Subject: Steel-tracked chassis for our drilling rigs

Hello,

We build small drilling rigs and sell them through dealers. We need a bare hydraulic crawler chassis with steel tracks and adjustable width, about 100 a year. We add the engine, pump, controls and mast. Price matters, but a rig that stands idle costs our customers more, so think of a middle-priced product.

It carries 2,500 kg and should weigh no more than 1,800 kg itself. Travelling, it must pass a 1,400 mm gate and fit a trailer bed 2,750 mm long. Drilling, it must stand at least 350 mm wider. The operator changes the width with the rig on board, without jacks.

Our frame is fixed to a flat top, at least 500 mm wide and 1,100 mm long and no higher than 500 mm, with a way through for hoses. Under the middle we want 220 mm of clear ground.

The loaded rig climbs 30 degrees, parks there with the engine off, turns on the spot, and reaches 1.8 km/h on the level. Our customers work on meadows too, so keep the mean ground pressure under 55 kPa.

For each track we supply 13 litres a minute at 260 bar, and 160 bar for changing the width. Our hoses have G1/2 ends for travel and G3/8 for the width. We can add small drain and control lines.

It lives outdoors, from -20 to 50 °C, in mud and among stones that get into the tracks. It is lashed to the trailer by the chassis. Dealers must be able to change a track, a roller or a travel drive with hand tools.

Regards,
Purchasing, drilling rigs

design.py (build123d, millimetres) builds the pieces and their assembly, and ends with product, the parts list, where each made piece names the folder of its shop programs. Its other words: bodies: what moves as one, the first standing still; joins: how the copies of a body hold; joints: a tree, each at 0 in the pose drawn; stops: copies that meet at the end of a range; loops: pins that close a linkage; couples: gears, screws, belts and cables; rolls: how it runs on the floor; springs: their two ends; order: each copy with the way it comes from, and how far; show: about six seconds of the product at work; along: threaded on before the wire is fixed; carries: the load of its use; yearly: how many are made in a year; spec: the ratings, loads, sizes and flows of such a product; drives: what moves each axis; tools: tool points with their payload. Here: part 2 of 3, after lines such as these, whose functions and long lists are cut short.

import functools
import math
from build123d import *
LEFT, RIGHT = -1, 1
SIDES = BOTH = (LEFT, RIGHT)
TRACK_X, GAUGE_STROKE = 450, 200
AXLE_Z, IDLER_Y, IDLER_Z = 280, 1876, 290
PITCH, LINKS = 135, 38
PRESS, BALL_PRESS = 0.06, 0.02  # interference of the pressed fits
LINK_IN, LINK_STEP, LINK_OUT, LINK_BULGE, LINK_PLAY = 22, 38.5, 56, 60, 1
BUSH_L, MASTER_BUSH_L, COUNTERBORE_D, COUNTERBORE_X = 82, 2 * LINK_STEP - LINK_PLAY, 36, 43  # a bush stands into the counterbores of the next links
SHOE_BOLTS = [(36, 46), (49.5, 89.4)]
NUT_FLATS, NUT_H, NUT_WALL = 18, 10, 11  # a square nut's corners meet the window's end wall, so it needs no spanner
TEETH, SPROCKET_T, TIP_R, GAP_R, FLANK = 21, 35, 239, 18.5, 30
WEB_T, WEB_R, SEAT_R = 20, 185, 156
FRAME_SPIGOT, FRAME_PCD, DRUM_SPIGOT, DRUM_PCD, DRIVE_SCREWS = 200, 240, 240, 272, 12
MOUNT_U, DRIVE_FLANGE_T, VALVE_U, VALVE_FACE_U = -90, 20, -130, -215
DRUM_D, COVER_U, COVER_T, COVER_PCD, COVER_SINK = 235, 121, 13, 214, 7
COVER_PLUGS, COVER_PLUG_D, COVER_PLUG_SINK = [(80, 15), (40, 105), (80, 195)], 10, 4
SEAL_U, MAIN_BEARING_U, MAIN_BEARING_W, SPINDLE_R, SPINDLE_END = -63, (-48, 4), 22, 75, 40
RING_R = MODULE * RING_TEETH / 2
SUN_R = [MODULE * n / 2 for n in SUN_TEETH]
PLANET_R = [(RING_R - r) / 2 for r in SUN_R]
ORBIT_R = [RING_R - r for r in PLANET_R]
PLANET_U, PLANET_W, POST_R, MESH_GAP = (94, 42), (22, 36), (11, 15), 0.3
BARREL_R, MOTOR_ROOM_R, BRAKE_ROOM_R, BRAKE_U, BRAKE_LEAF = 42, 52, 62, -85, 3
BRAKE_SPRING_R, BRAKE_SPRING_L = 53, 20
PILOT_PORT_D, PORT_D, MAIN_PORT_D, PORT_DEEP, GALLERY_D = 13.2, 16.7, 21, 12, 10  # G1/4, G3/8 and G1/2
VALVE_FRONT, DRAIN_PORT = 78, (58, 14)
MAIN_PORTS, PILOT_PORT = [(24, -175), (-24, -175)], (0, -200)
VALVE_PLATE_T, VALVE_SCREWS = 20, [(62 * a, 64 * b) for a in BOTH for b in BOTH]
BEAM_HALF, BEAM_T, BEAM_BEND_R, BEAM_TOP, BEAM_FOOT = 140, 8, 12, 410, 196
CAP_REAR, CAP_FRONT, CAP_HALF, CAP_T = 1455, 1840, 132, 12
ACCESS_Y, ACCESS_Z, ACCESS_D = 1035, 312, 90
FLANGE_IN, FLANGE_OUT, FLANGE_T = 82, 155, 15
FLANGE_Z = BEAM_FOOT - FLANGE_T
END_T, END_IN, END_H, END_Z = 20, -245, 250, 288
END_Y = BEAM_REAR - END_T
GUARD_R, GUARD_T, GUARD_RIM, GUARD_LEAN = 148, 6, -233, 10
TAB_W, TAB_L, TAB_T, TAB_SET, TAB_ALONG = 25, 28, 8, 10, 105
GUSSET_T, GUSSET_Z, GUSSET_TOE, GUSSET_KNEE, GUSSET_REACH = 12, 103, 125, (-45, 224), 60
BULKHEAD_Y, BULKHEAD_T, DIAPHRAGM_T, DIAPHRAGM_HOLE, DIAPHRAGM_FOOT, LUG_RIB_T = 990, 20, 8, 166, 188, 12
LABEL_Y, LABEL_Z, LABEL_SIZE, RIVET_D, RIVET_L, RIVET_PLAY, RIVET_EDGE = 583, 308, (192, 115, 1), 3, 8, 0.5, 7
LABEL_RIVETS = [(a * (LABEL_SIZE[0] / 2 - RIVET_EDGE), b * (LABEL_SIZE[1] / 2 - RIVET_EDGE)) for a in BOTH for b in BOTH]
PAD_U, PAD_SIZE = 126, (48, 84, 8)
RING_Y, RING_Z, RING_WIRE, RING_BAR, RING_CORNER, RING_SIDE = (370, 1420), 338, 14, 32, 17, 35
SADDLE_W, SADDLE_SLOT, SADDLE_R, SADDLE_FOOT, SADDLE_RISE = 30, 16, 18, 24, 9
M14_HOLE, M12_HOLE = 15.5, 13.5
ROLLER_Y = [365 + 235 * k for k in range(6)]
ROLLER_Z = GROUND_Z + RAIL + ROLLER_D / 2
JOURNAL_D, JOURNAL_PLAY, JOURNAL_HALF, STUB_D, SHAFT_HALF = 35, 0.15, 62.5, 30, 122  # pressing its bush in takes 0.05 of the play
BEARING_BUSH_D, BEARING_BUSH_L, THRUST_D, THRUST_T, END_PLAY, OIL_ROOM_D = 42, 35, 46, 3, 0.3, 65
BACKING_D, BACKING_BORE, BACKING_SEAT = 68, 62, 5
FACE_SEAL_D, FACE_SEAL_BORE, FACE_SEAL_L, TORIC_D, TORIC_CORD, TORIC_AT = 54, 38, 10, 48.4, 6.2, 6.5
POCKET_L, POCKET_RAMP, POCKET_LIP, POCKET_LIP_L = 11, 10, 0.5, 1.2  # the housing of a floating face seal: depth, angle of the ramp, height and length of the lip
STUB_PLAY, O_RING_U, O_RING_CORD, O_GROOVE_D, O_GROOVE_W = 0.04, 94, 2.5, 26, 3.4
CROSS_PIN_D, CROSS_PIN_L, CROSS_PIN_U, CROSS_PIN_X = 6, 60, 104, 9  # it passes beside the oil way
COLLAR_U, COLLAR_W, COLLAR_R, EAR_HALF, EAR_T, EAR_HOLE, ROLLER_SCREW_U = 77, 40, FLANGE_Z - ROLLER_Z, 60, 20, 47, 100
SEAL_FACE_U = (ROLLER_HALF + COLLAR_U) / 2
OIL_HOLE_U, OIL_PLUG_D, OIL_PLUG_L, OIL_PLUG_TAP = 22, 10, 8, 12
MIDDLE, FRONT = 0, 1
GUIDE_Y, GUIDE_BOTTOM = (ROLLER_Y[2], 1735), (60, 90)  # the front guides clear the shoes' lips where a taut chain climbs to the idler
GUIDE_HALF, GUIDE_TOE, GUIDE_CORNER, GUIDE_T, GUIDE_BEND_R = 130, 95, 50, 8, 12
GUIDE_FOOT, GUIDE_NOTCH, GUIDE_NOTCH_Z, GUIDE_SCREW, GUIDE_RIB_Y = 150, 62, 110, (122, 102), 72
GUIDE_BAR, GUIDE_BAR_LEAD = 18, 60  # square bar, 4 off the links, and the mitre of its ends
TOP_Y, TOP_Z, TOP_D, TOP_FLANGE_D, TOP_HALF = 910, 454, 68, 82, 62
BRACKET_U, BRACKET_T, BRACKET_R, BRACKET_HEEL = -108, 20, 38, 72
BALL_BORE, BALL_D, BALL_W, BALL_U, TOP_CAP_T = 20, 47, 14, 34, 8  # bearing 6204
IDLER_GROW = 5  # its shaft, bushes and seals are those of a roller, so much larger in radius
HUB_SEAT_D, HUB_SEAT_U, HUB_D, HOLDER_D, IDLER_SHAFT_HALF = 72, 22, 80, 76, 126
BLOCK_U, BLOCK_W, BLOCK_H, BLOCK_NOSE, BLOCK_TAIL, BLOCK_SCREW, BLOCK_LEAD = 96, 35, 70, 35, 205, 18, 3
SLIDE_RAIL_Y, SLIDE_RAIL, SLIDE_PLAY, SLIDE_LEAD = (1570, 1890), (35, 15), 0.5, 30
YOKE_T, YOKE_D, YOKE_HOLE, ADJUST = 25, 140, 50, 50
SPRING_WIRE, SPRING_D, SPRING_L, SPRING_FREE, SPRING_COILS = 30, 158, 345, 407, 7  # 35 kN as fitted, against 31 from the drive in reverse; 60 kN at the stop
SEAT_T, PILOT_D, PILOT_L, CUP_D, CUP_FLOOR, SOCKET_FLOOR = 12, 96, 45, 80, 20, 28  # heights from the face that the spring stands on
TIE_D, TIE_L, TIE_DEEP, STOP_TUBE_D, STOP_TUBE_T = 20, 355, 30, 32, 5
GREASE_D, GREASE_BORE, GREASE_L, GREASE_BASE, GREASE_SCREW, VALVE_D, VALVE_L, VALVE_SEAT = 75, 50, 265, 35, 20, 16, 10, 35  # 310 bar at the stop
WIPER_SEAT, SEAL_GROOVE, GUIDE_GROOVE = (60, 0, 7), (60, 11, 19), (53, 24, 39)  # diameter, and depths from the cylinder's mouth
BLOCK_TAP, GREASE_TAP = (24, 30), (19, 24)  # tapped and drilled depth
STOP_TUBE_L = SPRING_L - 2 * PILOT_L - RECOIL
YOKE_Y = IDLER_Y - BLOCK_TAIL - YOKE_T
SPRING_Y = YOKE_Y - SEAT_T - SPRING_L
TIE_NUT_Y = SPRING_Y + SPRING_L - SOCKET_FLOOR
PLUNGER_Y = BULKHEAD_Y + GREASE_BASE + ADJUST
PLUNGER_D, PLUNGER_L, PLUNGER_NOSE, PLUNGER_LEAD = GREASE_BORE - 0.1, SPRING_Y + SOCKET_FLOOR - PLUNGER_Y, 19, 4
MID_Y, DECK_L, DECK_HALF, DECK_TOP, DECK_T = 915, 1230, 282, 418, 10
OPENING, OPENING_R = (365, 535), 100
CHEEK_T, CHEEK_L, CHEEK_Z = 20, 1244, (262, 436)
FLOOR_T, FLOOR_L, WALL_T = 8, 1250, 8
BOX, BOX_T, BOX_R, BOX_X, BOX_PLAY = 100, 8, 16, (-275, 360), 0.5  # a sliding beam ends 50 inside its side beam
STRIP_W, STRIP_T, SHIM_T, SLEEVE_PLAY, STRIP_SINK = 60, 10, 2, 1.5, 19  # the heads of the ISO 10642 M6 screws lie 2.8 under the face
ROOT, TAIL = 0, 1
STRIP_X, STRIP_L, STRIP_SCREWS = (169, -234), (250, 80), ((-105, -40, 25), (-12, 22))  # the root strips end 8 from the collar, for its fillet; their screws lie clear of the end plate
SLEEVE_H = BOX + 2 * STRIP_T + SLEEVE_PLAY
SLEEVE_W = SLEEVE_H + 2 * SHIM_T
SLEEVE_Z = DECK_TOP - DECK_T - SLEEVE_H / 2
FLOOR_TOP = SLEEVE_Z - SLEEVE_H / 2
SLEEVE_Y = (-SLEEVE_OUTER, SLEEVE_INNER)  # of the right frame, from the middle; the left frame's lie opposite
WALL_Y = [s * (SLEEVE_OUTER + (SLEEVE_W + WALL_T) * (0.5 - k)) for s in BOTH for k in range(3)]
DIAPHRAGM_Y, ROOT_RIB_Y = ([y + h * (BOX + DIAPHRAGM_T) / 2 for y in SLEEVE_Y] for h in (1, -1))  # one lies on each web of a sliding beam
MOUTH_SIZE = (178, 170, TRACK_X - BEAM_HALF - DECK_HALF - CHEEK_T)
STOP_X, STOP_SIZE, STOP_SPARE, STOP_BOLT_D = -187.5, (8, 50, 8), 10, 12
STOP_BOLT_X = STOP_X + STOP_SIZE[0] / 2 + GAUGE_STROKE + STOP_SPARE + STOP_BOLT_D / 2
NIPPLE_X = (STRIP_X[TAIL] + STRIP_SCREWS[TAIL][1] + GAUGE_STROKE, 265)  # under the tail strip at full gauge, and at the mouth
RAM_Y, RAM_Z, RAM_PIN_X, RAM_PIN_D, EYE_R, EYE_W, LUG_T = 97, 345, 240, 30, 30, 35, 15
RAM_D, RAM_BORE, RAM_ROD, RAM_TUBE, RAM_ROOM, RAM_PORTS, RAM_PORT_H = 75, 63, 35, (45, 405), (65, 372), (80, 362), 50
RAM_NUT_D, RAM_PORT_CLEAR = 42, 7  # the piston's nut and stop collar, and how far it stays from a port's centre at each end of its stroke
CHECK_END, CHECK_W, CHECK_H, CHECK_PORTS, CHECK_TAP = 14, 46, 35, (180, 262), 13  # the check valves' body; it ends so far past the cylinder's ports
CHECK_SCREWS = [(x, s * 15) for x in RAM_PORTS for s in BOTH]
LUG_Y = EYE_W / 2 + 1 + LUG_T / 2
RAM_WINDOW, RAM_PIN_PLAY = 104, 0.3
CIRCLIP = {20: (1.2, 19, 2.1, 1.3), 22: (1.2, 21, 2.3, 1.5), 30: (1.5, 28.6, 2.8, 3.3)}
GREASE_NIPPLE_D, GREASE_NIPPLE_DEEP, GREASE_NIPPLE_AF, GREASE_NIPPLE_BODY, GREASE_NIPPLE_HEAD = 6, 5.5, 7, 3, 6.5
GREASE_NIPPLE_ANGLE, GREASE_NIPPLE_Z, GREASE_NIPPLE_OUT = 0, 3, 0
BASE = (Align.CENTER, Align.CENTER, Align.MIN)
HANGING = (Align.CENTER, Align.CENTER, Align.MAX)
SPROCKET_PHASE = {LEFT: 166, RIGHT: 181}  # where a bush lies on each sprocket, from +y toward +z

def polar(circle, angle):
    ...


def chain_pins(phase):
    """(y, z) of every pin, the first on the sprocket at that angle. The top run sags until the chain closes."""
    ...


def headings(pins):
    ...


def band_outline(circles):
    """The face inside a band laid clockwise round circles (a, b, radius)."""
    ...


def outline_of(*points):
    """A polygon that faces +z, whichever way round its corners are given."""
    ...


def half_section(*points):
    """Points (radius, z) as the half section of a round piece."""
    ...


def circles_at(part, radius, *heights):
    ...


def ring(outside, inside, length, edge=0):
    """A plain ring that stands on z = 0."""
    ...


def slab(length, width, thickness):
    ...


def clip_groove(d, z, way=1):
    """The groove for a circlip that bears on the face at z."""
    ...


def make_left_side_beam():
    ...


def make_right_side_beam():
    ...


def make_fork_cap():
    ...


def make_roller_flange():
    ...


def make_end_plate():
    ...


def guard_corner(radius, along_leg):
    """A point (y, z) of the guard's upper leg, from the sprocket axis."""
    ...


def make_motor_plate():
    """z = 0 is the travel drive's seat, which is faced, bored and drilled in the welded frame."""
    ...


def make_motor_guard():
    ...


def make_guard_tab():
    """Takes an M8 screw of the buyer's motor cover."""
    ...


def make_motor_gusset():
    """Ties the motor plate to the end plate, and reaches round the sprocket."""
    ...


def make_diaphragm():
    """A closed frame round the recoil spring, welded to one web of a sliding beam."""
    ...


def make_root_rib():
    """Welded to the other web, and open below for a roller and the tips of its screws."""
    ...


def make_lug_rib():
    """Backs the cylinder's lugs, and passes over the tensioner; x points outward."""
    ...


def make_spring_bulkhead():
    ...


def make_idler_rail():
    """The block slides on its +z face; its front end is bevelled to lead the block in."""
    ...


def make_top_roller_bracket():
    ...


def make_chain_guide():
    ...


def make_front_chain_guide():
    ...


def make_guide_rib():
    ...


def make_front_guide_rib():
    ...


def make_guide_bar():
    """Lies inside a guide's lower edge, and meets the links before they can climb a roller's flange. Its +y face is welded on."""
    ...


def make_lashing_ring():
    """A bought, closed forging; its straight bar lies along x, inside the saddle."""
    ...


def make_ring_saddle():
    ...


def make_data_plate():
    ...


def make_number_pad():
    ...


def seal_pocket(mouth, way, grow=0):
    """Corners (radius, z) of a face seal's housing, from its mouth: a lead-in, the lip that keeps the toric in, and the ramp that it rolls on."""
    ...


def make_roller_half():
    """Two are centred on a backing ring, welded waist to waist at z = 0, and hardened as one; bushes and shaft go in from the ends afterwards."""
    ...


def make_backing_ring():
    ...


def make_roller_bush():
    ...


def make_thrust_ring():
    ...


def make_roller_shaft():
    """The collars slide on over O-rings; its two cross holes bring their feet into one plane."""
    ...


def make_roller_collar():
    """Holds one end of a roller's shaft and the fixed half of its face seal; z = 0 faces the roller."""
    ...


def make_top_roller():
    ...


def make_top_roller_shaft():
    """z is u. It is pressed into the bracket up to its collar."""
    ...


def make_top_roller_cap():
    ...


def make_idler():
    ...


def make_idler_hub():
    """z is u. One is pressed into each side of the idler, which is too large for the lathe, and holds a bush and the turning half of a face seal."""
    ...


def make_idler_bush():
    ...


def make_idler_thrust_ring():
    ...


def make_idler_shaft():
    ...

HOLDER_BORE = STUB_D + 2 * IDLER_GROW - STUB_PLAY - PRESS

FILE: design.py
def make_seal_holder():
    """Pressed oil-tight onto the idler's shaft, it holds the fixed half of a face seal; z = 0 faces the hub."""
    length = BLOCK_U - COLLAR_U
    with BuildPart() as holder:
        revolve(half_section((HOLDER_BORE / 2, length), (HOLDER_D / 2, length), (HOLDER_D / 2, 0), *seal_pocket(0, 1, IDLER_GROW), (HOLDER_BORE / 2, POCKET_L)), Axis.Z)
        chamfer(circles_at(holder, HOLDER_D / 2, 0, length) + circles_at(holder, HOLDER_BORE / 2, POCKET_L), 1)
    return holder.part


def make_idler_block():
    """It slides onto the shaft, and a cross pin keeps it in line with the other; +z faces the beam's wall."""
    with BuildPart() as block:
        with Locations(((BLOCK_NOSE - BLOCK_TAIL) / 2, 0)):
            Box(BLOCK_NOSE + BLOCK_TAIL, BLOCK_H, BLOCK_W)
        chamfer(block.edges().filter_by(Axis.Y).group_by(Axis.X)[0].sort_by(Axis.Z)[-1], BLOCK_LEAD)
        Hole(STUB_D / 2 + IDLER_GROW)
        with Locations(Plane.XZ * Pos(CROSS_PIN_X, CROSS_PIN_U - BLOCK_U - BLOCK_W / 2)):
            Hole(CROSS_PIN_D / 2)
        with Locations(*[Plane.ZY.offset(BLOCK_TAIL) * Pos(0, s * BLOCK_SCREW) for s in BOTH]):
            Hole(14 / 2, BLOCK_TAP[0])  # M14
            Hole(12 / 2, BLOCK_TAP[1])
    return block.part


YOKE_SCREWS = [(a * (BLOCK_U + BLOCK_W / 2), b * BLOCK_SCREW) for a in BOTH for b in BOTH]


def make_idler_yoke():
    with BuildPart() as yoke:
        with BuildSketch():
            RectangleRounded(2 * (BLOCK_U + BLOCK_W) - 2, BLOCK_H - 2, 3)
            Circle(YOKE_D / 2)
        extrude(amount=YOKE_T / 2, both=True)
        Hole(YOKE_HOLE / 2)
        with Locations(*YOKE_SCREWS):
            Hole(M14_HOLE / 2)
    return yoke.part


def make_recoil_spring():
    """From a spring works. Being preset, it bears the 725 MPa at the stop, and has 30 mm left before it is solid."""
    return ring(SPRING_D, SPRING_D - 2 * SPRING_WIRE, SPRING_L)


def make_spring_seat():
    """A cup that centres the spring's first coil and a half. The rear one takes the plunger and the cylinder's mouth, the front one the tie nuts."""
    with BuildPart() as seat:
        Cylinder(SPRING_D / 2, SEAT_T, align=HANGING)
        Cylinder(PILOT_D / 2, PILOT_L, align=BASE)
        with Locations(Plane.YX.offset(SEAT_T)):
            Hole(CUP_D / 2, SEAT_T + CUP_FLOOR)
            Hole((PLUNGER_D - PRESS) / 2, SEAT_T + SOCKET_FLOOR)
        Hole(TIE_D / 2 + 0.5)
        chamfer(circles_at(seat, PILOT_D / 2, PILOT_L), 3)
        chamfer(circles_at(seat, CUP_D / 2, -SEAT_T) + circles_at(seat, PLUNGER_D / 2, CUP_FLOOR), 1)
    return seat.part


def make_stop_tube():
    """Ends the recoil before the spring goes solid."""
    return ring(STOP_TUBE_D, STOP_TUBE_D - 2 * STOP_TUBE_T, STOP_TUBE_L)


def make_grease_cylinder():
    """Wiper, rod seal and guide ring lie in its mouth, so the whole bore stands in grease."""
    valve = ACCESS_Y - BULKHEAD_Y
    with BuildPart() as barrel:
        Cylinder(GREASE_D / 2, GREASE_L, align=BASE)
        with Locations((0, 0, GREASE_L)):
            Hole(GREASE_BORE / 2, GREASE_L - GREASE_BASE)
        for d, start, end in (WIPER_SEAT, SEAL_GROOVE, GUIDE_GROOVE):
            with Locations((0, 0, GREASE_L - start)):
                Cylinder(d / 2, end - start, align=HANGING, mode=Mode.SUBTRACT)
        chamfer(circles_at(barrel, WIPER_SEAT[0] / 2, GREASE_L) + circles_at(barrel, GREASE_D / 2, 0, GREASE_L), 1)
        with Locations(*[Plane.YX * Pos(0, s * GREASE_SCREW) for s in BOTH]):
            Hole(12 / 2, GREASE_TAP[0])  # M12
            Hole(10.2 / 2, GREASE_TAP[1])
        with Locations((GREASE_D / 2 + VALVE_SEAT, 0, valve)):
            Box(GREASE_D, GREASE_D, 40, mode=Mode.SUBTRACT)
        with Locations(Plane.YZ.offset(VALVE_SEAT) * Pos(0, valve)):
            Hole(VALVE_D / 2, VALVE_SEAT - 10)  # M16 x 1.5
    return barrel.part


def make_tensioner_plunger():
    """Its nose leaves the valve's way open when it is right in, and a bevel of 20 degrees leads it through the seal."""
    radius = PLUNGER_D / 2
    with BuildPart() as plunger:
        revolve(half_section((0, 0), (15, 0), (15, PLUNGER_NOSE), (radius - 1.5, PLUNGER_NOSE), (radius, PLUNGER_NOSE + PLUNGER_LEAD), (radius, PLUNGER_L), (0, PLUNGER_L)), Axis.Z)
        with Locations((0, 0, PLUNGER_L)):
            Hole(TIE_D / 2, TIE_DEEP + 4)  # M20
            Hole(17.5 / 2, TIE_DEEP + 12)
    return plunger.part


# ---- Centre frame and gauge slides ----

def make_deck():
    with BuildPart() as deck:
        with BuildSketch():
            Rectangle(2 * DECK_HALF, DECK_L)
            RectangleRounded(*OPENING, OPENING_R, mode=Mode.SUBTRACT)
        extrude(amount=DECK_T / 2, both=True)
    return deck.part


STOP_BOLTS = [(s * STOP_BOLT_X, s * y) for s in SIDES for y in SLEEVE_Y]
NIPPLES = [(s * x, s * y) for s in SIDES for y in SLEEVE_Y for x in NIPPLE_X]


def make_floor_plate():
    with BuildPart() as floor:
        with BuildSketch():
            Rectangle(2 * DECK_HALF, FLOOR_L)
            with Locations(*STOP_BOLTS):
                Circle(STOP_BOLT_D / 2, mode=Mode.SUBTRACT)  # M12
            with Locations(*NIPPLES):
                Circle(GREASE_NIPPLE_D / 2, mode=Mode.SUBTRACT)  # M6
            with GridLocations(400, 200, 2, 2):
                Circle(20, mode=Mode.SUBTRACT)  # drains
        extrude(amount=FLOOR_T / 2, both=True)
    return floor.part


def make_sleeve_wall():
    return slab(2 * DECK_HALF, SLEEVE_H, WALL_T)


def make_side_plate():
    with BuildPart() as plate:
        with BuildSketch():
            with Locations((0, CHEEK_Z[0])):
                RectangleRounded(CHEEK_L, CHEEK_Z[1] - CHEEK_Z[0], 5, align=(Align.CENTER, Align.MIN))
            with Locations(*[(y, SLEEVE_Z) for y in SLEEVE_Y]):
                Rectangle(SLEEVE_W, SLEEVE_H, mode=Mode.SUBTRACT)
            with Locations((-RAM_Y, RAM_Z + 2)):
                RectangleRounded(RAM_WINDOW, RAM_WINDOW, 10, mode=Mode.SUBTRACT)
        extrude(amount=CHEEK_T / 2, both=True)
    return plate.part


def lug(reach):
    with BuildPart() as part:
        extrude(band_outline([(reach, -EYE_R, 0), (0, 0, EYE_R), (reach, EYE_R, 0)]), amount=LUG_T / 2, both=True)
        Hole(RAM_PIN_D / 2)
    return part.part


def make_base_lug():
    return lug(DECK_HALF - RAM_PIN_X)


def make_rod_lug():
    return lug(TRACK_X - BEAM_HALF - RAM_PIN_X)


RAM_PIN_GRIP = 2 * LUG_Y + LUG_T + 0.5


def make_cylinder_pin():
    with BuildPart() as pin:
        Cylinder(19, 5, align=HANGING)
        Cylinder((RAM_PIN_D - RAM_PIN_PLAY) / 2, RAM_PIN_GRIP + 6, align=BASE)
        chamfer(circles_at(pin, (RAM_PIN_D - RAM_PIN_PLAY) / 2, RAM_PIN_GRIP + 6) + circles_at(pin, 19, -5), 1)
        add(clip_groove(RAM_PIN_D, RAM_PIN_GRIP), mode=Mode.SUBTRACT)
    return pin.part


BEAM_SCREWS = [middle + x for middle, screws in zip(STRIP_X, STRIP_SCREWS) for x in screws]


def make_sliding_beam():
    """x is that of the centre frame, with the gauge drawn in."""
    with BuildPart() as beam:
        with BuildSketch(Plane.YZ.offset(BOX_X[0])):
            RectangleRounded(BOX, BOX, BOX_R)
            RectangleRounded(BOX - 2 * BOX_T, BOX - 2 * BOX_T, BOX_R - BOX_T, mode=Mode.SUBTRACT)
        extrude(amount=BOX_X[1] - BOX_X[0])
        with Locations(*[plane * Pos(x, 0) for plane in (Plane.XY, Plane.XZ) for x in BEAM_SCREWS]):
            Hole(6 / 2)  # M6
    return beam.part


def make_beam_collar():
    """It is laid on the side beam before the sliding beam goes through both, and hangs on that. The sleeve's mouth clears its 6 mm fillet by 4 and more."""
    with BuildPart() as collar:
        with BuildSketch():
            RectangleRounded(*MOUTH_SIZE[:2], 6)
            with Locations((0, -BOX_PLAY)):
                RectangleRounded(BOX + 2 * BOX_PLAY, BOX + 2 * BOX_PLAY, BOX_R, mode=Mode.SUBTRACT)
        extrude(amount=MOUTH_SIZE[2] / 2, both=True)
    return collar.part


def wear_strip(which):
    """Acetal slides without grease too, and can't gall the sleeve. z = 0 is its sliding face; the bevel leads it in."""
    with BuildPart() as strip:
        Box(STRIP_L[which], STRIP_W, STRIP_T, align=HANGING)
        split(bisect_by=Plane((-STRIP_L[which] / 2, 0, -STRIP_T), z_dir=(1, 0, -1)))
        with Locations(*[(x, 0) for x in STRIP_SCREWS[which]]):
            CounterSinkHole(6.6 / 2, STRIP_SINK / 2, counter_sink_angle=90)
    return strip.part


def make_wear_strip():
    return wear_strip(ROOT)


def make_tail_strip():
    return wear_strip(TAIL)


def strip_shim(which):
    """Lies under a side strip. It is chosen, from none to 4 thick, to suit the two frames as they are welded."""
    with BuildPart() as shim:
        Box(STRIP_L[which], STRIP_W, SHIM_T, align=HANGING)
        with Locations(*[(x, 0) for x in STRIP_SCREWS[which]]):
            Hole(6.6 / 2)
    return shim.part


def make_strip_shim():
    return strip_shim(ROOT)


def make_tail_shim():
    return strip_shim(TAIL)


def make_stop_block():
    """Meets a bolt in the floor just past the cylinder's stroke, so that the side frame can't slide out when a pin is drawn."""
    return slab(*STOP_SIZE)


# ---- Bought: travel drive, z = u. Its gears are drawn without teeth, and its pistons at one length; simplified ----

def make_drive_housing():
    flange, spigot = MOUNT_U + DRIVE_FLANGE_T, FRAME_SPIGOT / 2 - 0.05
    with BuildPart() as housing:
        revolve(half_section((BRAKE_ROOM_R, VALVE_U), (spigot - 1, VALVE_U), (spigot, VALVE_U + 1), (spigot, MOUNT_U), (134, MOUNT_U), (134, flange), (112, flange), (112, SEAL_U - 1), (104, SEAL_U - 1),
                             (104, SEAL_U - 11), (84, SEAL_U - 11), (82, MAIN_BEARING_U[0]), (SPINDLE_R, MAIN_BEARING_U[0]), (SPINDLE_R, SPINDLE_END), (13, SPINDLE_END), (13, 25), (26, 25), (26, 10),
                             (MOTOR_ROOM_R, 10), (MOTOR_ROOM_R, BRAKE_U), (BRAKE_ROOM_R, BRAKE_U)), Axis.Z)
        with Locations((0, 0, SPINDLE_END)):
            with PolarLocations(ORBIT_R[1], 3):
                add(planet_post(1))
        with Locations((0, 0, flange)):
            with PolarLocations(FRAME_PCD / 2, DRIVE_SCREWS, 15):
                Hole(14 / 2, DRIVE_FLANGE_T)
        with Locations(*[(*p, VALVE_U) for p in VALVE_SCREWS]):
            Hole(10 / 2, VALVE_PLATE_T)
    return housing.part


def planet_post(stage):
    foot = (PLANET_U[0] - 1, SPINDLE_END)[stage]
    low, high, r = PLANET_U[stage] - foot - 0.2, PLANET_U[stage] + PLANET_W[stage] - foot + 0.2, POST_R[stage]
    with BuildPart() as post:
        revolve(half_section((0, 0), (r + 2.5, 0), (r + 2.5, low), (r, low), (r, high), (r + 2.5, high), (r + 2.5, high + 3), (0, high + 3)), Axis.Z)
    return post.part


def make_valve_block():
    """The motor's rear cover, with counterbalance spool, relief valves and ports; x points forward."""
    plate, middle = VALVE_U - VALVE_PLATE_T, VALVE_FACE_U + 26
    with BuildPart() as block:
        with BuildSketch(Plane.XY.offset(VALVE_U)):
            Rectangle(160, 160)
            Circle(FRAME_SPIGOT / 2 - 1, mode=Mode.INTERSECT)
            with Locations(*VALVE_SCREWS):
                Circle(11 / 2, mode=Mode.SUBTRACT)
        extrude(amount=-VALVE_PLATE_T)
        with BuildSketch(Plane.XZ) as plan:
            add(outline_of((-74, plate), (-74, VALVE_FACE_U + 14), (-62, VALVE_FACE_U + 6), (-30, VALVE_FACE_U + 6), (-22, VALVE_FACE_U), (VALVE_FRONT, VALVE_FACE_U), (VALVE_FRONT, plate)))
            fillet(plan.vertices().filter_by_position(Axis.Y, VALVE_FACE_U - 1, plate - 1), 4)
        extrude(amount=54, both=True)
        for x, radius, half in ((4, 21, 70), (-35, 15, 64), (39, 12, 60)):
            with Locations(Plane.XZ * Pos(x, middle + 4)):
                Cylinder(radius, 2 * half)
            with BuildSketch(Plane.XZ):
                with Locations((x, middle + 4)):
                    RegularPolygon(radius - 4, 6)
            extrude(amount=half + 8, both=True)
        with Locations(Plane.YX.offset(-VALVE_FACE_U)):
            with Locations((-14, 60)):
                Box(30, 16, 8, mode=Mode.SUBTRACT)
            with Locations((30, 8)):
                Hole(8, 2)
            with Locations(DRAIN_PORT[::-1]):
                Hole(PORT_D / 2, PORT_DEEP)
        with Locations(Plane.YZ.offset(VALVE_FRONT) * Pos(*PILOT_PORT)):
            Hole(PILOT_PORT_D / 2, PORT_DEEP)  # chooses the speed
        with Locations(*[Plane.YZ.offset(VALVE_FRONT) * Pos(*p) for p in MAIN_PORTS]):
            Hole(MAIN_PORT_D / 2, PORT_DEEP)
            Hole(GALLERY_D / 2 + 1, VALVE_FRONT + GALLERY_D)
        with Locations(*[(0, y, VALVE_U) for y, _ in MAIN_PORTS]):
            Hole(GALLERY_D / 2, VALVE_U - MAIN_PORTS[0][1])  # to the cylinder block
        with Locations((*DRAIN_PORT, VALVE_U)):
            Hole(GALLERY_D / 4, VALVE_U - VALVE_FACE_U)  # case drain
        with Locations((0, 0, VALVE_U)):
            Hole(12.6, 16)
    return block.part


def make_motor_rotor():
    """Shaft, nine-piston cylinder block and first sun."""
    sun = SUN_R[0] - MESH_GAP
    with BuildPart() as rotor:
        revolve(half_section((0, VALVE_U - 15), (12.5, VALVE_U - 15), (12.5, VALVE_U + 0.1), (BARREL_R, VALVE_U + 0.1), (BARREL_R, -75), (15, -75), (15, 10), (12.5, 10), (12.5, SPINDLE_END),
                             (8, SPINDLE_END), (8, PLANET_U[0]), (sun, PLANET_U[0]), (sun, PLANET_U[0] + PLANET_W[0]), (0, PLANET_U[0] + PLANET_W[0])), Axis.Z)
        with Locations((0, 0, -75)):
            with PolarLocations(29, 9):
                Cylinder(7, 40, align=BASE)
                with Locations((0, 0, 40)):
                    Cylinder(9, 6, align=BASE)
    return rotor.part


def make_swash_plate():
    with BuildPart() as plate:
        add(Pos(0, 0, -40) * ring(2 * MOTOR_ROOM_R, 34, 50))
        split(bisect_by=Plane((0, 0, -18.5), z_dir=(math.sin(math.radians(14.5)), 0, math.cos(math.radians(14.5)))), keep=Keep.TOP)
    return plate.part


def make_gear_drum():
    seat, back = -WEB_T / 2, -WEB_T / 2 - DRIVE_FLANGE_T
    shoulder = (MAIN_BEARING_U[0] + MAIN_BEARING_W, MAIN_BEARING_U[1])
    with BuildPart() as drum:
        revolve(half_section((104, SEAL_U + 1), (120, SEAL_U + 1), (120, back), (149, back), (149, seat), (DRUM_SPIGOT / 2 - 0.05, seat), (DRUM_SPIGOT / 2 - 0.05, 14), (DRUM_D / 2, 17), (DRUM_D / 2, COVER_U),
                             (RING_R, COVER_U), (RING_R, shoulder[1]), (90, shoulder[1]), (90, shoulder[0]), (RING_R, shoulder[0]), (RING_R, SEAL_U + 11), (104, SEAL_U + 11)), Axis.Z)
        with Locations((0, 0, seat)):
            with PolarLocations(DRUM_PCD / 2, DRIVE_SCREWS):
                Hole(14 / 2, DRIVE_FLANGE_T)
        with Locations((0, 0, COVER_U)):
            with PolarLocations(COVER_PCD / 2, DRIVE_SCREWS):
                Hole(6 / 2, COVER_T + 2)
    return drum.part


def cover_plugs():
    return [polar((0, 0, r), math.radians(a)) for r, a in COVER_PLUGS]


def make_drum_cover():
    """With seats for its sunk screws and for the fill, level and drain plugs, and a thrust button for the motor's shaft."""
    with BuildPart() as cover:
        Cylinder(DRUM_D / 2, COVER_T, align=BASE)
        chamfer(cover.edges().filter_by(GeomType.CIRCLE), 1.2)
        with Locations((0, 0, COVER_T)):
            with PolarLocations(COVER_PCD / 2, DRIVE_SCREWS):
                CounterBoreHole(6.6 / 2, 11 / 2, COVER_SINK)
            with Locations(*cover_plugs()):
                CounterBoreHole(COVER_PLUG_D / 2, 17 / 2, COVER_PLUG_SINK)
        Cylinder(10, COVER_U - PLANET_U[0] - PLANET_W[0] - MESH_GAP, align=HANGING)
    return cover.part


def make_brake_piston():
    with BuildPart() as piston:
        add(ring(2 * BRAKE_ROOM_R, 2 * BARREL_R + 4, BRAKE_U - 5 * BRAKE_LEAF - VALVE_U - 2))
        with PolarLocations(BRAKE_SPRING_R, 6):
            Hole(6.1, BRAKE_SPRING_L - 2)
    return piston.part


def make_planet_carrier():
    """First-stage carrier, in one with the second sun."""
    sun, top = SUN_R[1] - MESH_GAP, PLANET_U[0] - 1
    with BuildPart() as carrier:
        revolve(half_section((8.1, SPINDLE_END + 0.3), (sun, SPINDLE_END + 0.3), (sun, top - 10), (72, top - 10), (72, top), (8.1, top)), Axis.Z)
        with Locations((0, 0, top)):
            with PolarLocations(ORBIT_R[0], 3):
                add(planet_post(0))
    return carrier.part


def planet(stage):
    return ring(2 * (PLANET_R[stage] - MESH_GAP), 2 * POST_R[stage] + 0.1, PLANET_W[stage])


# ---- Bought: gauge cylinder, with its base pin at the origin and its rod toward +x ----

def ram_eye(x, neck):
    with BuildPart() as eye:
        with BuildSketch(Plane.XZ):
            with Locations((x, 0)):
                Circle(EYE_R)
            with Locations((x + neck / 2, 0)):
                Rectangle(abs(neck), 1.5 * EYE_R)
            with Locations((x, 0)):
                Circle(RAM_PIN_D / 2, mode=Mode.SUBTRACT)
        extrude(amount=EYE_W / 2, both=True)
    return eye.part


def make_cylinder_barrel():
    with BuildPart() as barrel:
        add(Plane.YZ.offset(RAM_TUBE[0]) * ring(RAM_D, 0, RAM_TUBE[1] - RAM_TUBE[0], 5))
        add(ram_eye(0, RAM_TUBE[0]))
        with Locations(*[(x, 0, RAM_PORT_H) for x in RAM_PORTS]):
            Box(2 * CHECK_END, CHECK_W, 25, align=HANGING)
            Hole(3, RAM_PORT_H)
        with Locations(*[(x, y, RAM_PORT_H) for x, y in CHECK_SCREWS]):
            Hole(8 / 2, CHECK_TAP)  # M8
        add(Plane.YZ.offset(RAM_ROOM[0]) * ring(RAM_BORE, 0, RAM_ROOM[1] - RAM_ROOM[0]), mode=Mode.SUBTRACT)
        add(Plane.YZ.offset(RAM_ROOM[1]) * ring(RAM_ROD + 0.1, 0, RAM_TUBE[1]), mode=Mode.SUBTRACT)
    return barrel.part


def make_cylinder_rod():
    """A nut behind its piston and a collar before it end the strokes, so that both ports stay open."""
    tail, eye = RAM_ROOM[0], 2 * RAM_PIN_X
    back, front = RAM_PORTS[0] + RAM_PORT_CLEAR, RAM_PORTS[1] - RAM_PORT_CLEAR - GAUGE_STROKE
    with BuildPart() as rod:
        add(Plane.YZ.offset(back) * ring(RAM_BORE - 0.1, 0, front - back))
        add(Plane.YZ.offset(tail) * ring(RAM_NUT_D, 0, RAM_ROOM[1] - tail - GAUGE_STROKE))
        add(Plane.YZ.offset(tail) * ring(RAM_ROD, 0, eye - tail - 40))
        add(ram_eye(eye, -45))
    return rod.part


def make_check_valve():
    """Two check valves in one body, each opened by the other's line; z = 0 lies on the cylinder's ports. Their seats and pilot piston are left out."""
    start, end = RAM_PORTS[0] - CHECK_END, RAM_PORTS[1] + CHECK_END
    with BuildPart() as valve:
        with Locations(((start + end) / 2, 0, 0)):
            Box(end - start, CHECK_W, CHECK_H, align=BASE)
        with Locations(*[(x, y, CHECK_H) for x, y in CHECK_SCREWS]):
            Hole(9 / 2)
        with Locations(*[(x, 0, CHECK_H) for x in CHECK_PORTS]):
            Hole(PORT_D / 2, PORT_DEEP)
            Hole(3, CHECK_H / 2)
        with Locations(*[(x, 0, CHECK_H / 2) for x in RAM_PORTS]):
            Hole(3, CHECK_H)
        for a, b in zip(RAM_PORTS, CHECK_PORTS):
            add(Plane.YZ.offset(min(a, b)) * Pos(0, CHECK_H / 2) * ring(8, 0, abs(b - a)), mode=Mode.SUBTRACT)
    return valve.part


# ---- Bought: standard parts ----

def screw_head(d, height, key):
    with BuildPart() as head:
        Cylinder(d / 2, height, align=BASE)
        with BuildSketch(Plane.XY.offset(height)):
            RegularPolygon(key / 2, 6, major_radius=False)
        extrude(amount=-0.55 * height, mode=Mode.SUBTRACT)
    return head.part


def socket_screw(d, length, head, height, key):
    with BuildPart() as screw:
        add(screw_head(head, height, key))
        Cylinder(d / 2, length, align=HANGING)
    return screw.part


def hex_bolt(d, length, flats, height):
    with BuildPart() as bolt:
        with BuildSketch():
            RegularPolygon(flats / 2, 6, major_radius=False)
        extrude(amount=height)
        Cone(flats / 2 + height * math.sqrt(3), flats / 2 - 0.3, height, align=BASE, mode=Mode.INTERSECT)
        Cylinder(d / 2, length, align=HANGING)
    return bolt.part


def hex_nut(d, flats, height):
    with BuildPart() as nut:
        with BuildSketch():
            RegularPolygon(flats / 2, 6, major_radius=False)
            Circle(d / 2, mode=Mode.SUBTRACT)
        extrude(amount=height)
    return nut.part


def make_tie_rod():
    with BuildPart() as rod:
        Cylinder(TIE_D / 2, TIE_L, align=HANGING)
    return rod.part


def make_strip_screw():
    with BuildPart() as screw:
        revolve(half_section((0, 0), (6.72, 0), (3, -3.72), (3, -16), (0, -16)), Axis.Z)
        with BuildSketch():
            RegularPolygon(2, 6, major_radius=False)
        extrude(amount=-2.5, mode=Mode.SUBTRACT)
    return screw.part


def circlip(d):
    thick, root, width = CIRCLIP[d][:3]
    with BuildPart() as clip:
        with BuildSketch():
            Circle(root / 2 + width)
            Circle(root / 2, mode=Mode.SUBTRACT)
            Rectangle(3, root, align=(Align.CENTER, Align.MAX), mode=Mode.SUBTRACT)
        extrude(amount=thick)
    return clip.part


def make_port_plug():
    with BuildPart() as plug:
        add(Pos(0, 0, 3) * hex_bolt(PORT_D, 11, 17, 6))
        Cylinder(22 / 2, 3, align=BASE)
    return plug.part


def make_shoe_nut():
    """Its chamfered face bears on the link."""
    with BuildPart() as nut:
        Box(NUT_FLATS, NUT_FLATS, NUT_H, align=HANGING)
        Cone(NUT_FLATS / 2 - 1 + NUT_H * math.sqrt(3), NUT_FLATS / 2 - 1, NUT_H, align=HANGING, mode=Mode.INTERSECT)
        Hole(12 / 2)
    return nut.part


def port_cap(d):
    with BuildPart() as cap:
        Cylinder(d / 2, PORT_DEEP - 2, align=HANGING)
        Cylinder(d / 2 + 2, 6, align=BASE)
        with Locations((0, 0, 6)):
            Hole(d / 2 - 2, 4)
    return cap.part


def make_grease_valve():
    with BuildPart() as valve:
        add(hex_bolt(VALVE_D, VALVE_L, 22, 22))
        revolve(half_section((0, 22), (5, 22), (5, 27), (2.2, 29), (2.2, 32), (3.25, 34), (2.2, 37), (0, 37)), Axis.Z)
        Hole(1)
    return valve.part


def make_grease_nipple_nipple():
    lean = math.radians(GREASE_NIPPLE_ANGLE)
    along = (math.sin(lean), 0, math.cos(lean))
    with BuildPart() as nipple:
        Cylinder(GREASE_NIPPLE_D / 2, GREASE_NIPPLE_DEEP, align=(Align.CENTER, Align.CENTER, Align.MAX))
        chamfer(nipple.edges().group_by(Axis.Z)[0], 0.6)
        with BuildSketch():
            RegularPolygon(GREASE_NIPPLE_AF / 2, 6, major_radius=False, rotation=30)  # a flat faces +x
        extrude(amount=GREASE_NIPPLE_BODY)
        with BuildSketch(Plane(origin=(0, 0, GREASE_NIPPLE_Z), x_dir=(along[2], 0, -along[0]), z_dir=(0, -1, 0))):  # half the head
            f = GREASE_NIPPLE_OUT
            Polygon((0, 0), (3, 0), (3, f), (2.45, f + 1.4), (2.45, f + 2.8), (GREASE_NIPPLE_HEAD / 2, f + 3.8), (GREASE_NIPPLE_HEAD / 2, f + 4.9), (1.6, f + 7.5), (0, f + 7.5), align=None)
        revolve(axis=Axis((0, 0, GREASE_NIPPLE_Z), along))
        with Locations(Plane(origin=(0, 0, GREASE_NIPPLE_Z), x_dir=(along[2], 0, -along[0]), z_dir=along).offset(GREASE_NIPPLE_OUT + 7.5)):
            Cylinder(1, 1, mode=Mode.SUBTRACT)
            with Locations((0, 0, -0.9)):
                Sphere(0.9)  # the ball that closes it
        with Locations((0, 0, -GREASE_NIPPLE_DEEP)):
            Cylinder(1.25, GREASE_NIPPLE_DEEP + GREASE_NIPPLE_Z, align=(Align.CENTER, Align.CENTER, Align.MIN), mode=Mode.SUBTRACT)
    return nipple.part


def make_guide_ring():
    with BuildPart() as guide:
        add(ring(GUIDE_GROOVE[0], PLUNGER_D + 0.05, GUIDE_GROOVE[2] - GUIDE_GROOVE[1] - 0.2))
        Box(3, GUIDE_GROOVE[0], GUIDE_GROOVE[2], align=(Align.CENTER, Align.MAX, Align.MIN), mode=Mode.SUBTRACT)
    return guide.part


def make_cross_pin():
    with BuildPart() as pin:
        Cylinder(CROSS_PIN_D / 2, CROSS_PIN_L)
        chamfer(pin.edges().filter_by(GeomType.CIRCLE), 0.6)
        Hole(CROSS_PIN_D / 2 - 1.2)
        Box(0.7, CROSS_PIN_D, CROSS_PIN_L, align=(Align.CENTER, Align.MAX, Align.CENTER), mode=Mode.SUBTRACT)
    return pin.part


def make_plate_rivet():
    """Hammered into the side beam. Its three grooves are left out"""
    with BuildPart() as rivet:
        Cylinder(5.2 / 2, 1.9, align=BASE)
        fillet(circles_at(rivet, 5.2 / 2, 1.9), 1.7)
        Cylinder(RIVET_D / 2, RIVET_L, align=HANGING)
        chamfer(circles_at(rivet, RIVET_D / 2, -RIVET_L), 0.3)
    return rivet.part


def o_ring(middle, cord, z=0):
    with BuildPart() as part:
        with Locations((0, 0, z)):
            Torus(middle / 2, cord / 2)
    return part.part


def face_seal_ring(grow=0):
    """A lapped iron ring; z = 0 is the sealing face, and its toric rides on the ramp behind."""
    bore, back = FACE_SEAL_BORE / 2, FACE_SEAL_L - 1
    with BuildPart() as seal:
        revolve(half_section(*[(r + grow, z) for r, z in ((bore, 1), (23, 0), (25.5, 0), (25.5, 2.5), (22.8, 2.5), (20.8, back), (bore, back))]), Axis.Z)
    return seal.part


def face_seal_toric(grow=0):
    """Drawn free; it is squeezed 17% between the two ramps, and has 2 mm to roll before the housing's floor."""
    return o_ring(TORIC_D + 2 * grow, TORIC_CORD, TORIC_AT)


def lip_seal(bore, outside, width):
    """A U section, open toward z = 0."""
    a, b = bore / 2, outside / 2
    with BuildPart() as seal:
        revolve(half_section((a, 0), (a + 1.5, 0), (a + 2, width - 2), (b - 1.5, width - 2), (b - 1.5, 0), (b, 0), (b, width), (a, width)), Axis.Z)
    return seal.part


# ---- Places on a side frame ----

def outward(side, u, y, z, way=1):
    """z points outward (inward for way = -1), x forward."""
    return Plane((side * (TRACK_X + u), y, z), x_dir=(0, 1, 0), z_dir=(side * way, 0, 0)).location


def upright(side, u, y, z, way=1):
    """As outward, with y always up."""
    return Plane((side * (TRACK_X + u), y, z), x_dir=(0, side * way, 0), z_dir=(side * way, 0, 0)).location


def lengthwise(side, u, y, z):
    """A plate along the track: x forward, y up."""
    return Plane((side * (TRACK_X + u), y, z), x_dir=(0, 1, 0), z_dir=(1, 0, 0)).location


def crosswise(side, u, y, z, way=1):
    """A plate across the track: x outward, y up."""
    return Plane((side * (TRACK_X + u), y, z), x_dir=(side * way, 0, 0), z_dir=(0, -side * way, 0)).location


def level(side, u, y, z, way=1):
    """A level plate: x outward, y forward."""
    return Plane((side * (TRACK_X + u), y, z), x_dir=(side * way, 0, 0), z_dir=(0, 0, side * way)).location


def ahead(side, y, way=1):
    """On the tensioner's axis: z forward (rearward for way = -1), x outward."""
    return Plane((side * TRACK_X, y, IDLER_Z), x_dir=(side, 0, 0), z_dir=(0, way, 0)).location


def turned_to(side):
    """The centre frame's halves are alike, turned about its middle."""
    return Location((0, MID_Y, 0), (0, 0, 90 - 90 * side))


if __name__ == "__main__":
    FLIP = Rot(180, 0, 0)
    ACROSS = Rot(0, 90, 0)
    hands = [(s, h) for s in SIDES for h in BOTH]
    links = [Location((s * TRACK_X, *pin), (way, 0, 0)) for s in SIDES for pins in [chain_pins(SPROCKET_PHASE[s])] for pin, way in zip(pins, headings(pins))]
    pins = [link * Pos(0, PITCH, 0) * ACROSS for link in links]
    masters = [pins[0] * Pos(0, 0, -LINK_OUT), pins[LINKS] * FLIP * Pos(0, 0, -LINK_OUT)]
    shoe_bolts = [link * Pos(h * x, y, 0) for link in links for h in BOTH for x, y in SHOE_BOLTS]
    drives = [outward(s, 0, 0, AXLE_Z) for s in SIDES]
    sprockets = [at * Rot(0, 0, s * (SPROCKET_PHASE[s] + 4 * 360 / TEETH)) for s, at in zip(SIDES, drives)]
    drums = [at * Rot(0, 0, turn) for at, turn in zip(sprockets, (150, 120))]
    rollers = [upright(s, 0, y, ROLLER_Z, h) for s in SIDES for y in ROLLER_Y for h in BOTH]
    guides = [[Location((s * TRACK_X, y, 0), (0, 0, 90 - 90 * s * h)) for s, h in hands] for y in GUIDE_Y]
    all_guides = [(guides[which][2 * k + end], GUIDE_BOTTOM[which]) for k in range(2) for which in (MIDDLE, FRONT) for end in range(2)]
    tops = [outward(s, 0, TOP_Y, TOP_Z) for s in SIDES]
    idlers = [outward(s, 0, IDLER_Y, IDLER_Z, h) for s, h in hands]
    boxes = [turned_to(s) * Pos(0, y, SLEEVE_Z) for s in SIDES for y in SLEEVE_Y]

    faces = [box * Rot(90 * k, 0, 0) * Pos(0, 0, BOX / 2 + k % 2 * SHIM_T) for box in boxes for k in range(4)]
    under_floor = Location((0, MID_Y, FLOOR_TOP - FLOOR_T))
    mouths = [ahead(s, BULKHEAD_Y + GREASE_L, -1) for s in SIDES]
    seals = [[pin * turn * Pos(0, 0, -COUNTERBORE_X) for turn in (Rot(), FLIP)] for pin in pins]
    rams = [turned_to(s) * Pos(-RAM_PIN_X, -RAM_Y, RAM_Z) for s in SIDES]
    ram_pins = [ram * Pos(x, 0.25 - RAM_PIN_GRIP / 2, 0) * Rot(-90, 0, 0) for ram in rams for x in (0, 2 * RAM_PIN_X)]
    tab_sag = GUARD_R - math.sqrt(GUARD_R ** 2 - TAB_W ** 2 / 4)
    tab_y, tab_z = guard_corner(GUARD_R, TAB_ALONG)
    tabs = [Pos(tab_sag - GUARD_R, 0), *[Pos(tab_y, h * tab_z) * Rot(0, 0, -h * (90 + GUARD_LEAN)) for h in BOTH]]

    def copies(piece, places):
        return [place * piece for place in places]

    screw_25, screw_35, screw_40, screw_45 = (socket_screw(14, length, 21, 14, 12) for length in (25, 35, 40, 45))
    bolt, plug, clip = hex_bolt(12, 35, 18, 7.5), socket_screw(OIL_PLUG_D, OIL_PLUG_L, 14, 3, 5), circlip(STUB_D)
    red_cap, cross_pin = port_cap(PORT_D), make_cross_pin()

    assembly = Compound(children=[
        Location((0, MID_Y, FLOOR_TOP - FLOOR_T / 2)) * make_floor_plate(),  # Floor plate-1
        Location((0, MID_Y, DECK_TOP - DECK_T / 2)) * make_deck(),  # Deck-1
        *copies(hex_bolt(STOP_BOLT_D, 16, 18, 7.5), [under_floor * Pos(*p) * FLIP for p in STOP_BOLTS]),  # Stop screw, thread lock
        *copies(make_grease_nipple_nipple(), [under_floor * Pos(*p) * FLIP for p in NIPPLES]),  # Grease nipple
        *copies(make_sleeve_wall(), [Location((0, MID_Y + y, SLEEVE_Z), (90, 0, 0)) for y in WALL_Y]),  # Sleeve wall
        *copies(make_side_plate(), [turned_to(s) * Plane.YZ.offset(DECK_HALF + CHEEK_T / 2).location for s in SIDES]),  # Side plate
        *copies(make_base_lug(), [ram * Location((0, h * LUG_Y, 0), (90, 180, 0)) for ram in rams for h in BOTH]),  # Base lug
        *copies(make_cylinder_barrel(), rams),  # Cylinder barrel
        *copies(make_cylinder_rod(), rams),  # Cylinder rod
        *copies(make_cylinder_pin(), ram_pins),  # Cylinder pin
        *copies(clip, [at * Pos(0, 0, RAM_PIN_GRIP) for at in ram_pins]),  # Pin circlip
        *copies(make_check_valve(), [ram * Pos(0, 0, RAM_PORT_H) for ram in rams]),  # Check valve
        *copies(socket_screw(8, 45, 13, 8, 6), [ram * Pos(x, y, RAM_PORT_H + CHECK_H) for ram in rams for x, y in CHECK_SCREWS]),  # Check valve screw, thread lock
        *copies(make_port_plug(), [ram * Pos(CHECK_PORTS[0], 0, RAM_PORT_H + CHECK_H) for ram in rams]),  # Port plug
        *copies(red_cap, [ram * Pos(CHECK_PORTS[1], 0, RAM_PORT_H + CHECK_H) for ram in rams]),  # Cylinder port cap

        Location((-TRACK_X, 0, 0)) * make_left_side_beam(),  # Left side beam-1
        Location((TRACK_X, 0, 0)) * make_right_side_beam(),  # Right side beam-1
        *copies(make_roller_flange(), [level(s, 0, 0, FLANGE_Z + FLANGE_T / 2, h) for s, h in hands]),  # Roller flange
        *copies(make_diaphragm(), [crosswise(s, 0, MID_Y + s * y, IDLER_Z) for s in SIDES for y in DIAPHRAGM_Y]),  # Diaphragm
        *copies(make_root_rib(), [crosswise(s, 0, MID_Y + s * y, IDLER_Z) for s in SIDES for y in ROOT_RIB_Y]),  # Root rib
        *copies(make_lug_rib(), [crosswise(s, 0, MID_Y - s * RAM_Y, IDLER_Z) for s in SIDES]),  # Lug rib
        *copies(make_spring_bulkhead(), [crosswise(s, 0, BULKHEAD_Y - BULKHEAD_T / 2, IDLER_Z) for s in SIDES]),  # Spring bulkhead
        *copies(make_idler_rail(), [level(s, h * (BEAM_HALF - BEAM_T - SLIDE_RAIL[0] / 2), SLIDE_RAIL_Y[0], IDLER_Z + v * ((BLOCK_H + SLIDE_RAIL[1]) / 2 + SLIDE_PLAY), -s * v) for s in SIDES for v in (1, -1) for h in BOTH]),  # Idler rail
        *copies(make_fork_cap(), [level(s, 0, 0, BEAM_TOP + CAP_T / 2) for s in SIDES]),  # Fork cap
        *copies(make_end_plate(), [crosswise(s, 0, END_Y + END_T / 2, END_Z) for s in SIDES]),  # End plate
        *copies(make_motor_plate(), [outward(s, MOUNT_U, 0, AXLE_Z) for s in SIDES]),  # Motor plate
        *copies(make_motor_guard(), [lengthwise(s, (MOUNT_U + GUARD_RIM) / 2, 0, AXLE_Z) for s in SIDES]),  # Motor guard
        *copies(make_guard_tab(), [lengthwise(s, GUARD_RIM + TAB_SET, 0, AXLE_Z) * tab for s in SIDES for tab in tabs]),  # Guard tab
        *copies(make_motor_gusset(), [level(s, 0, 0, AXLE_Z + v * GUSSET_Z) for s, v in hands]),  # Motor gusset
        *copies(make_top_roller_bracket(), [lengthwise(s, BRACKET_U, TOP_Y, TOP_Z) for s in SIDES]),  # Top roller bracket
        *copies(make_lashing_ring(), [lengthwise(s, BEAM_HALF + SADDLE_RISE, y, RING_Z) for s in SIDES for y in RING_Y]),  # Lashing ring
        *copies(make_ring_saddle(), [crosswise(s, BEAM_HALF + SADDLE_RISE, y, RING_Z) for s in SIDES for y in RING_Y]),  # Ring saddle
        lengthwise(LEFT, BEAM_HALF + LABEL_SIZE[2] / 2, LABEL_Y, LABEL_Z) * make_data_plate(),  # Data plate-1
        *copies(make_plate_rivet(), [outward(LEFT, BEAM_HALF + LABEL_SIZE[2], LABEL_Y + y, LABEL_Z + z) for y, z in LABEL_RIVETS]),  # Plate rivet
        crosswise(LEFT, PAD_U, END_Y - PAD_SIZE[2] / 2, END_Z) * make_number_pad(),  # Number pad-1
        *copies(make_sliding_beam(), boxes),  # Sliding beam
        *copies(make_beam_collar(), [box * Plane.YZ.offset(TRACK_X - BEAM_HALF - MOUTH_SIZE[2] / 2).location for box in boxes]),  # Beam collar
        *copies(make_rod_lug(), [ram * Location((2 * RAM_PIN_X, h * LUG_Y, 0), (90, 0, 0)) for ram in rams for h in BOTH]),  # Rod lug
        *copies(make_stop_block(), [box * Pos(STOP_X, 0, -(BOX + STOP_SIZE[2]) / 2) for box in boxes]),  # Stop block
        *copies(make_wear_strip(), [at * Pos(STRIP_X[ROOT], 0, STRIP_T) for at in faces]),  # Wear strip
        *copies(make_tail_strip(), [at * Pos(STRIP_X[TAIL], 0, STRIP_T) for at in faces]),  # Tail strip
        *copies(make_strip_shim(), [at * Pos(STRIP_X[ROOT], 0) for at in faces[1::2]]),  # Strip shim
        *copies(make_tail_shim(), [at * Pos(STRIP_X[TAIL], 0) for at in faces[1::2]]),  # Tail shim
        *copies(make_strip_screw(), [at * Pos(x, 0, STRIP_T + 6.72 - STRIP_SINK / 2) for at in faces for x in BEAM_SCREWS]),  # Strip screw, thread lock
        *copies(make_chain_guide(), guides[MIDDLE]),  # Chain guide
        *copies(make_front_chain_guide(), guides[FRONT]),  # Front chain guide
        *copies(make_guide_rib(), [guide * Location((0, h * GUIDE_RIB_Y, 0), (90, 0, 0)) for guide in guides[MIDDLE] for h in BOTH]),  # Guide rib
        *copies(make_front_guide_rib(), [guide * Location((0, h * GUIDE_RIB_Y, 0), (90, 0, 0)) for guide in guides[FRONT] for h in BOTH]),  # Front guide rib
        *copies(make_guide_bar(), [guide * Location((FLANGE_IN - GUIDE_BAR / 2, 0, bottom + GUIDE_BAR / 2), (0, 0, -90)) for guide, bottom in all_guides]),  # Guide bar
        *copies(screw_25, [guide * Pos(GUIDE_SCREW[0], h * GUIDE_SCREW[1], FLANGE_Z - GUIDE_T) * FLIP for guide, _ in all_guides for h in BOTH]),  # Guide screw, thread lock

        *copies(make_roller_half(), rollers),  # Roller half
        *copies(make_backing_ring(), [at * Pos(0, 0, 0.2 - BACKING_SEAT) for at in rollers[1::2]]),  # Backing ring
        *copies(make_roller_bush(), [at * Pos(0, 0, JOURNAL_HALF - END_PLAY) * FLIP for at in rollers]),  # Roller bush
        *copies(make_roller_shaft(), rollers[1::2]),  # Roller shaft
        *copies(make_thrust_ring(), [at * Pos(0, 0, JOURNAL_HALF) for at in rollers]),  # Thrust ring
        *copies(face_seal_ring(), [at * Pos(0, 0, SEAL_FACE_U) * FLIP for at in rollers]),  # Turning seal ring
        *copies(face_seal_toric(), [at * Pos(0, 0, SEAL_FACE_U) * FLIP for at in rollers]),  # Turning toric
        *copies(face_seal_ring(), [at * Pos(0, 0, SEAL_FACE_U) for at in rollers]),  # Fixed seal ring
        *copies(face_seal_toric(), [at * Pos(0, 0, SEAL_FACE_U) for at in rollers]),  # Fixed toric
        *copies(o_ring(STUB_D - O_RING_CORD, O_RING_CORD), [at * Pos(0, 0, O_RING_U) for at in rollers]),  # Collar O-ring
        *copies(make_roller_collar(), [at * Pos(0, 0, COLLAR_U) for at in rollers]),  # Roller collar
        *copies(cross_pin, [at * Location((CROSS_PIN_X, 1, CROSS_PIN_U), (90, 0, 0)) for at in rollers]),  # Collar pin
        *copies(plug, [at * Pos(0, 0, SHAFT_HALF) for at in rollers[1::2]]),  # Roller oil plug
        *copies(screw_35, [at * Location((h * EAR_HOLE, COLLAR_R - EAR_T, ROLLER_SCREW_U), (90, 0, 0)) for at in rollers for h in BOTH]),  # Roller screw, thread lock

        *copies(make_top_roller(), tops),  # Top roller
        *copies(make_top_roller_shaft(), tops),  # Top roller shaft
        *copies(ring(28.6, BALL_BORE, BALL_W), [at * Pos(0, 0, u) for at in tops for u in (-BALL_U - BALL_W, BALL_U)]),  # Top bearing inner ring
        *copies(ring(BALL_D, 28.8, BALL_W), [at * Pos(0, 0, u) for at in tops for u in (-BALL_U - BALL_W, BALL_U)]),  # Top bearing outer ring
        *copies(lip_seal(STUB_D, BALL_D, 7), [at * Pos(0, 0, 9 - TOP_HALF) * FLIP for at in tops]),  # Top roller seal
        *copies(circlip(BALL_BORE), [at * Pos(0, 0, BALL_U + BALL_W + 0.2) for at in tops]),  # Bearing circlip
        *copies(clip, [at * Pos(0, 0, BRACKET_U - BRACKET_T / 2) * FLIP for at in tops]),  # Bracket circlip
        *copies(make_top_roller_cap(), [at * Pos(0, 0, TOP_HALF - TOP_CAP_T) for at in tops]),  # Top roller cap
        *copies(plug, [at * Pos(0, 0, TOP_HALF) for at in tops]),  # Top oil plug

        *copies(make_idler(), idlers[1::2]),  # Idler
        *copies(make_idler_hub(), idlers),  # Idler hub
        *copies(make_idler_bush(), [at * Pos(0, 0, JOURNAL_HALF - END_PLAY) * FLIP for at in idlers]),  # Idler bush
        *copies(make_idler_shaft(), idlers[1::2]),  # Idler shaft
        *copies(make_idler_thrust_ring(), [at * Pos(0, 0, JOURNAL_HALF) for at in idlers]),  # Idler thrust ring
        *copies(face_seal_ring(IDLER_GROW), [at * Pos(0, 0, SEAL_FACE_U) * FLIP for at in idlers]),  # Hub seal ring
        *copies(face_seal_toric(IDLER_GROW), [at * Pos(0, 0, SEAL_FACE_U) * FLIP for at in idlers]),  # Hub toric
        *copies(face_seal_ring(IDLER_GROW), [at * Pos(0, 0, SEAL_FACE_U) for at in idlers]),  # Holder seal ring
        *copies(face_seal_toric(IDLER_GROW), [at * Pos(0, 0, SEAL_FACE_U) for at in idlers]),  # Holder toric
        *copies(make_seal_holder(), [at * Pos(0, 0, COLLAR_U) for at in idlers]),  # Seal holder
        *copies(plug, [at * Pos(0, 0, IDLER_SHAFT_HALF) for at in idlers[1::2]]),  # Idler oil plug
        *copies(make_idler_block(), [at * Pos(0, 0, BLOCK_U + BLOCK_W / 2) for at in idlers]),  # Idler block
        *copies(cross_pin, [at * Location((CROSS_PIN_X, 0, CROSS_PIN_U), (90, 0, 0)) for at in idlers]),  # Block pin
        *copies(make_idler_yoke(), [ahead(s, YOKE_Y + YOKE_T / 2) for s in SIDES]),  # Idler yoke
        *copies(screw_45, [ahead(s, YOKE_Y, -1) * Pos(*p) for s in SIDES for p in YOKE_SCREWS]),  # Yoke screw, thread lock
        *copies(make_spring_seat(), [at for s in SIDES for at in (ahead(s, SPRING_Y), ahead(s, SPRING_Y + SPRING_L, -1))]),  # Spring seat
        *copies(make_recoil_spring(), [ahead(s, SPRING_Y) for s in SIDES]),  # Recoil spring
        *copies(make_stop_tube(), [ahead(s, SPRING_Y + PILOT_L) for s in SIDES]),  # Stop tube
        *copies(make_tie_rod(), [ahead(s, PLUNGER_Y + PLUNGER_L - TIE_DEEP, -1) for s in SIDES]),  # Tie rod, thread lock
        *copies(hex_nut(TIE_D, 30, 18), [ahead(s, TIE_NUT_Y) for s in SIDES]),  # Tie nut
        *copies(hex_nut(TIE_D, 30, 10), [ahead(s, TIE_NUT_Y + 18) for s in SIDES]),  # Lock nut
        *copies(make_tensioner_plunger(), [ahead(s, PLUNGER_Y) for s in SIDES]),  # Tensioner plunger
        *copies(lip_seal(PLUNGER_D - 0.6, WIPER_SEAT[0], WIPER_SEAT[2]), mouths),  # Plunger wiper
        *copies(lip_seal(PLUNGER_D - 0.6, SEAL_GROOVE[0] + 0.6, 7), [at * Pos(0, 0, SEAL_GROOVE[1] + 7) * FLIP for at in mouths]),  # Plunger seal
        *copies(make_guide_ring(), [at * Pos(0, 0, GUIDE_GROOVE[1] + 0.1) for at in mouths]),  # Guide ring
        *copies(make_grease_cylinder(), [ahead(s, BULKHEAD_Y) for s in SIDES]),  # Grease cylinder
        *copies(bolt, [ahead(s, BULKHEAD_Y - BULKHEAD_T, -1) * Pos(h * GREASE_SCREW, 0) for s, h in hands]),  # Bulkhead bolt, thread lock
        *copies(make_grease_valve(), [outward(s, VALVE_SEAT, ACCESS_Y, IDLER_Z) for s in SIDES]),  # Grease valve

        *copies(make_drive_housing(), drives),  # Drive housing
        *copies(make_valve_block(), drives),  # Valve block
        *copies(make_swash_plate(), drives),  # Swash plate
        *copies(make_motor_rotor(), drives),  # Motor rotor
        *copies(ring(52, 25.1, 15), [at * Pos(0, 0, 10) for at in drives]),  # Motor bearing
        *copies(ring(2 * BRAKE_ROOM_R, 2 * BARREL_R + 4, BRAKE_LEAF), [at * Pos(0, 0, BRAKE_U - k * BRAKE_LEAF) for at in drives for k in (1, 3, 5)]),  # Brake plate
        *copies(ring(2 * BRAKE_ROOM_R - 4, 2 * BARREL_R, BRAKE_LEAF), [at * Pos(0, 0, BRAKE_U - k * BRAKE_LEAF) for at in drives for k in (2, 4)]),  # Brake disc
        *copies(make_brake_piston(), [at * Pos(0, 0, VALVE_U + 2) for at in drives]),  # Brake piston
        *copies(ring(12, 7, BRAKE_SPRING_L), [at * Pos(0, 0, VALVE_U) * p for at in drives for p in PolarLocations(BRAKE_SPRING_R, 6)]),  # Brake spring
        *copies(ring(169, 2 * SPINDLE_R, MAIN_BEARING_W), [at * Pos(0, 0, u) for at in drives for u in MAIN_BEARING_U]),  # Main bearing inner ring
        *copies(ring(2 * RING_R, 169.2, MAIN_BEARING_W), [at * Pos(0, 0, u) for at in drives for u in MAIN_BEARING_U]),  # Main bearing outer ring
        *copies(ring(168, 2 * SPINDLE_R, 13), [at * Pos(0, 0, MAIN_BEARING_U[1] + MAIN_BEARING_W) for at in drives]),  # Bearing ring nut
        *copies(ring(208, 184, 11), [at * Pos(0, 0, SEAL_U - 11) for at in drives]),  # Housing seal ring
        *copies(ring(208, 184, 11), [at * Pos(0, 0, SEAL_U) for at in drives]),  # Drum seal ring
        *copies(make_planet_carrier(), drives),  # Planet carrier
        *copies(planet(0), [at * Pos(0, 0, PLANET_U[0]) * p for at in drives for p in PolarLocations(ORBIT_R[0], 3)]),  # Input planet
        *copies(planet(1), [at * Pos(0, 0, PLANET_U[1]) * p for at in drives for p in PolarLocations(ORBIT_R[1], 3)]),  # Output planet
        *copies(make_gear_drum(), drums),  # Gear drum
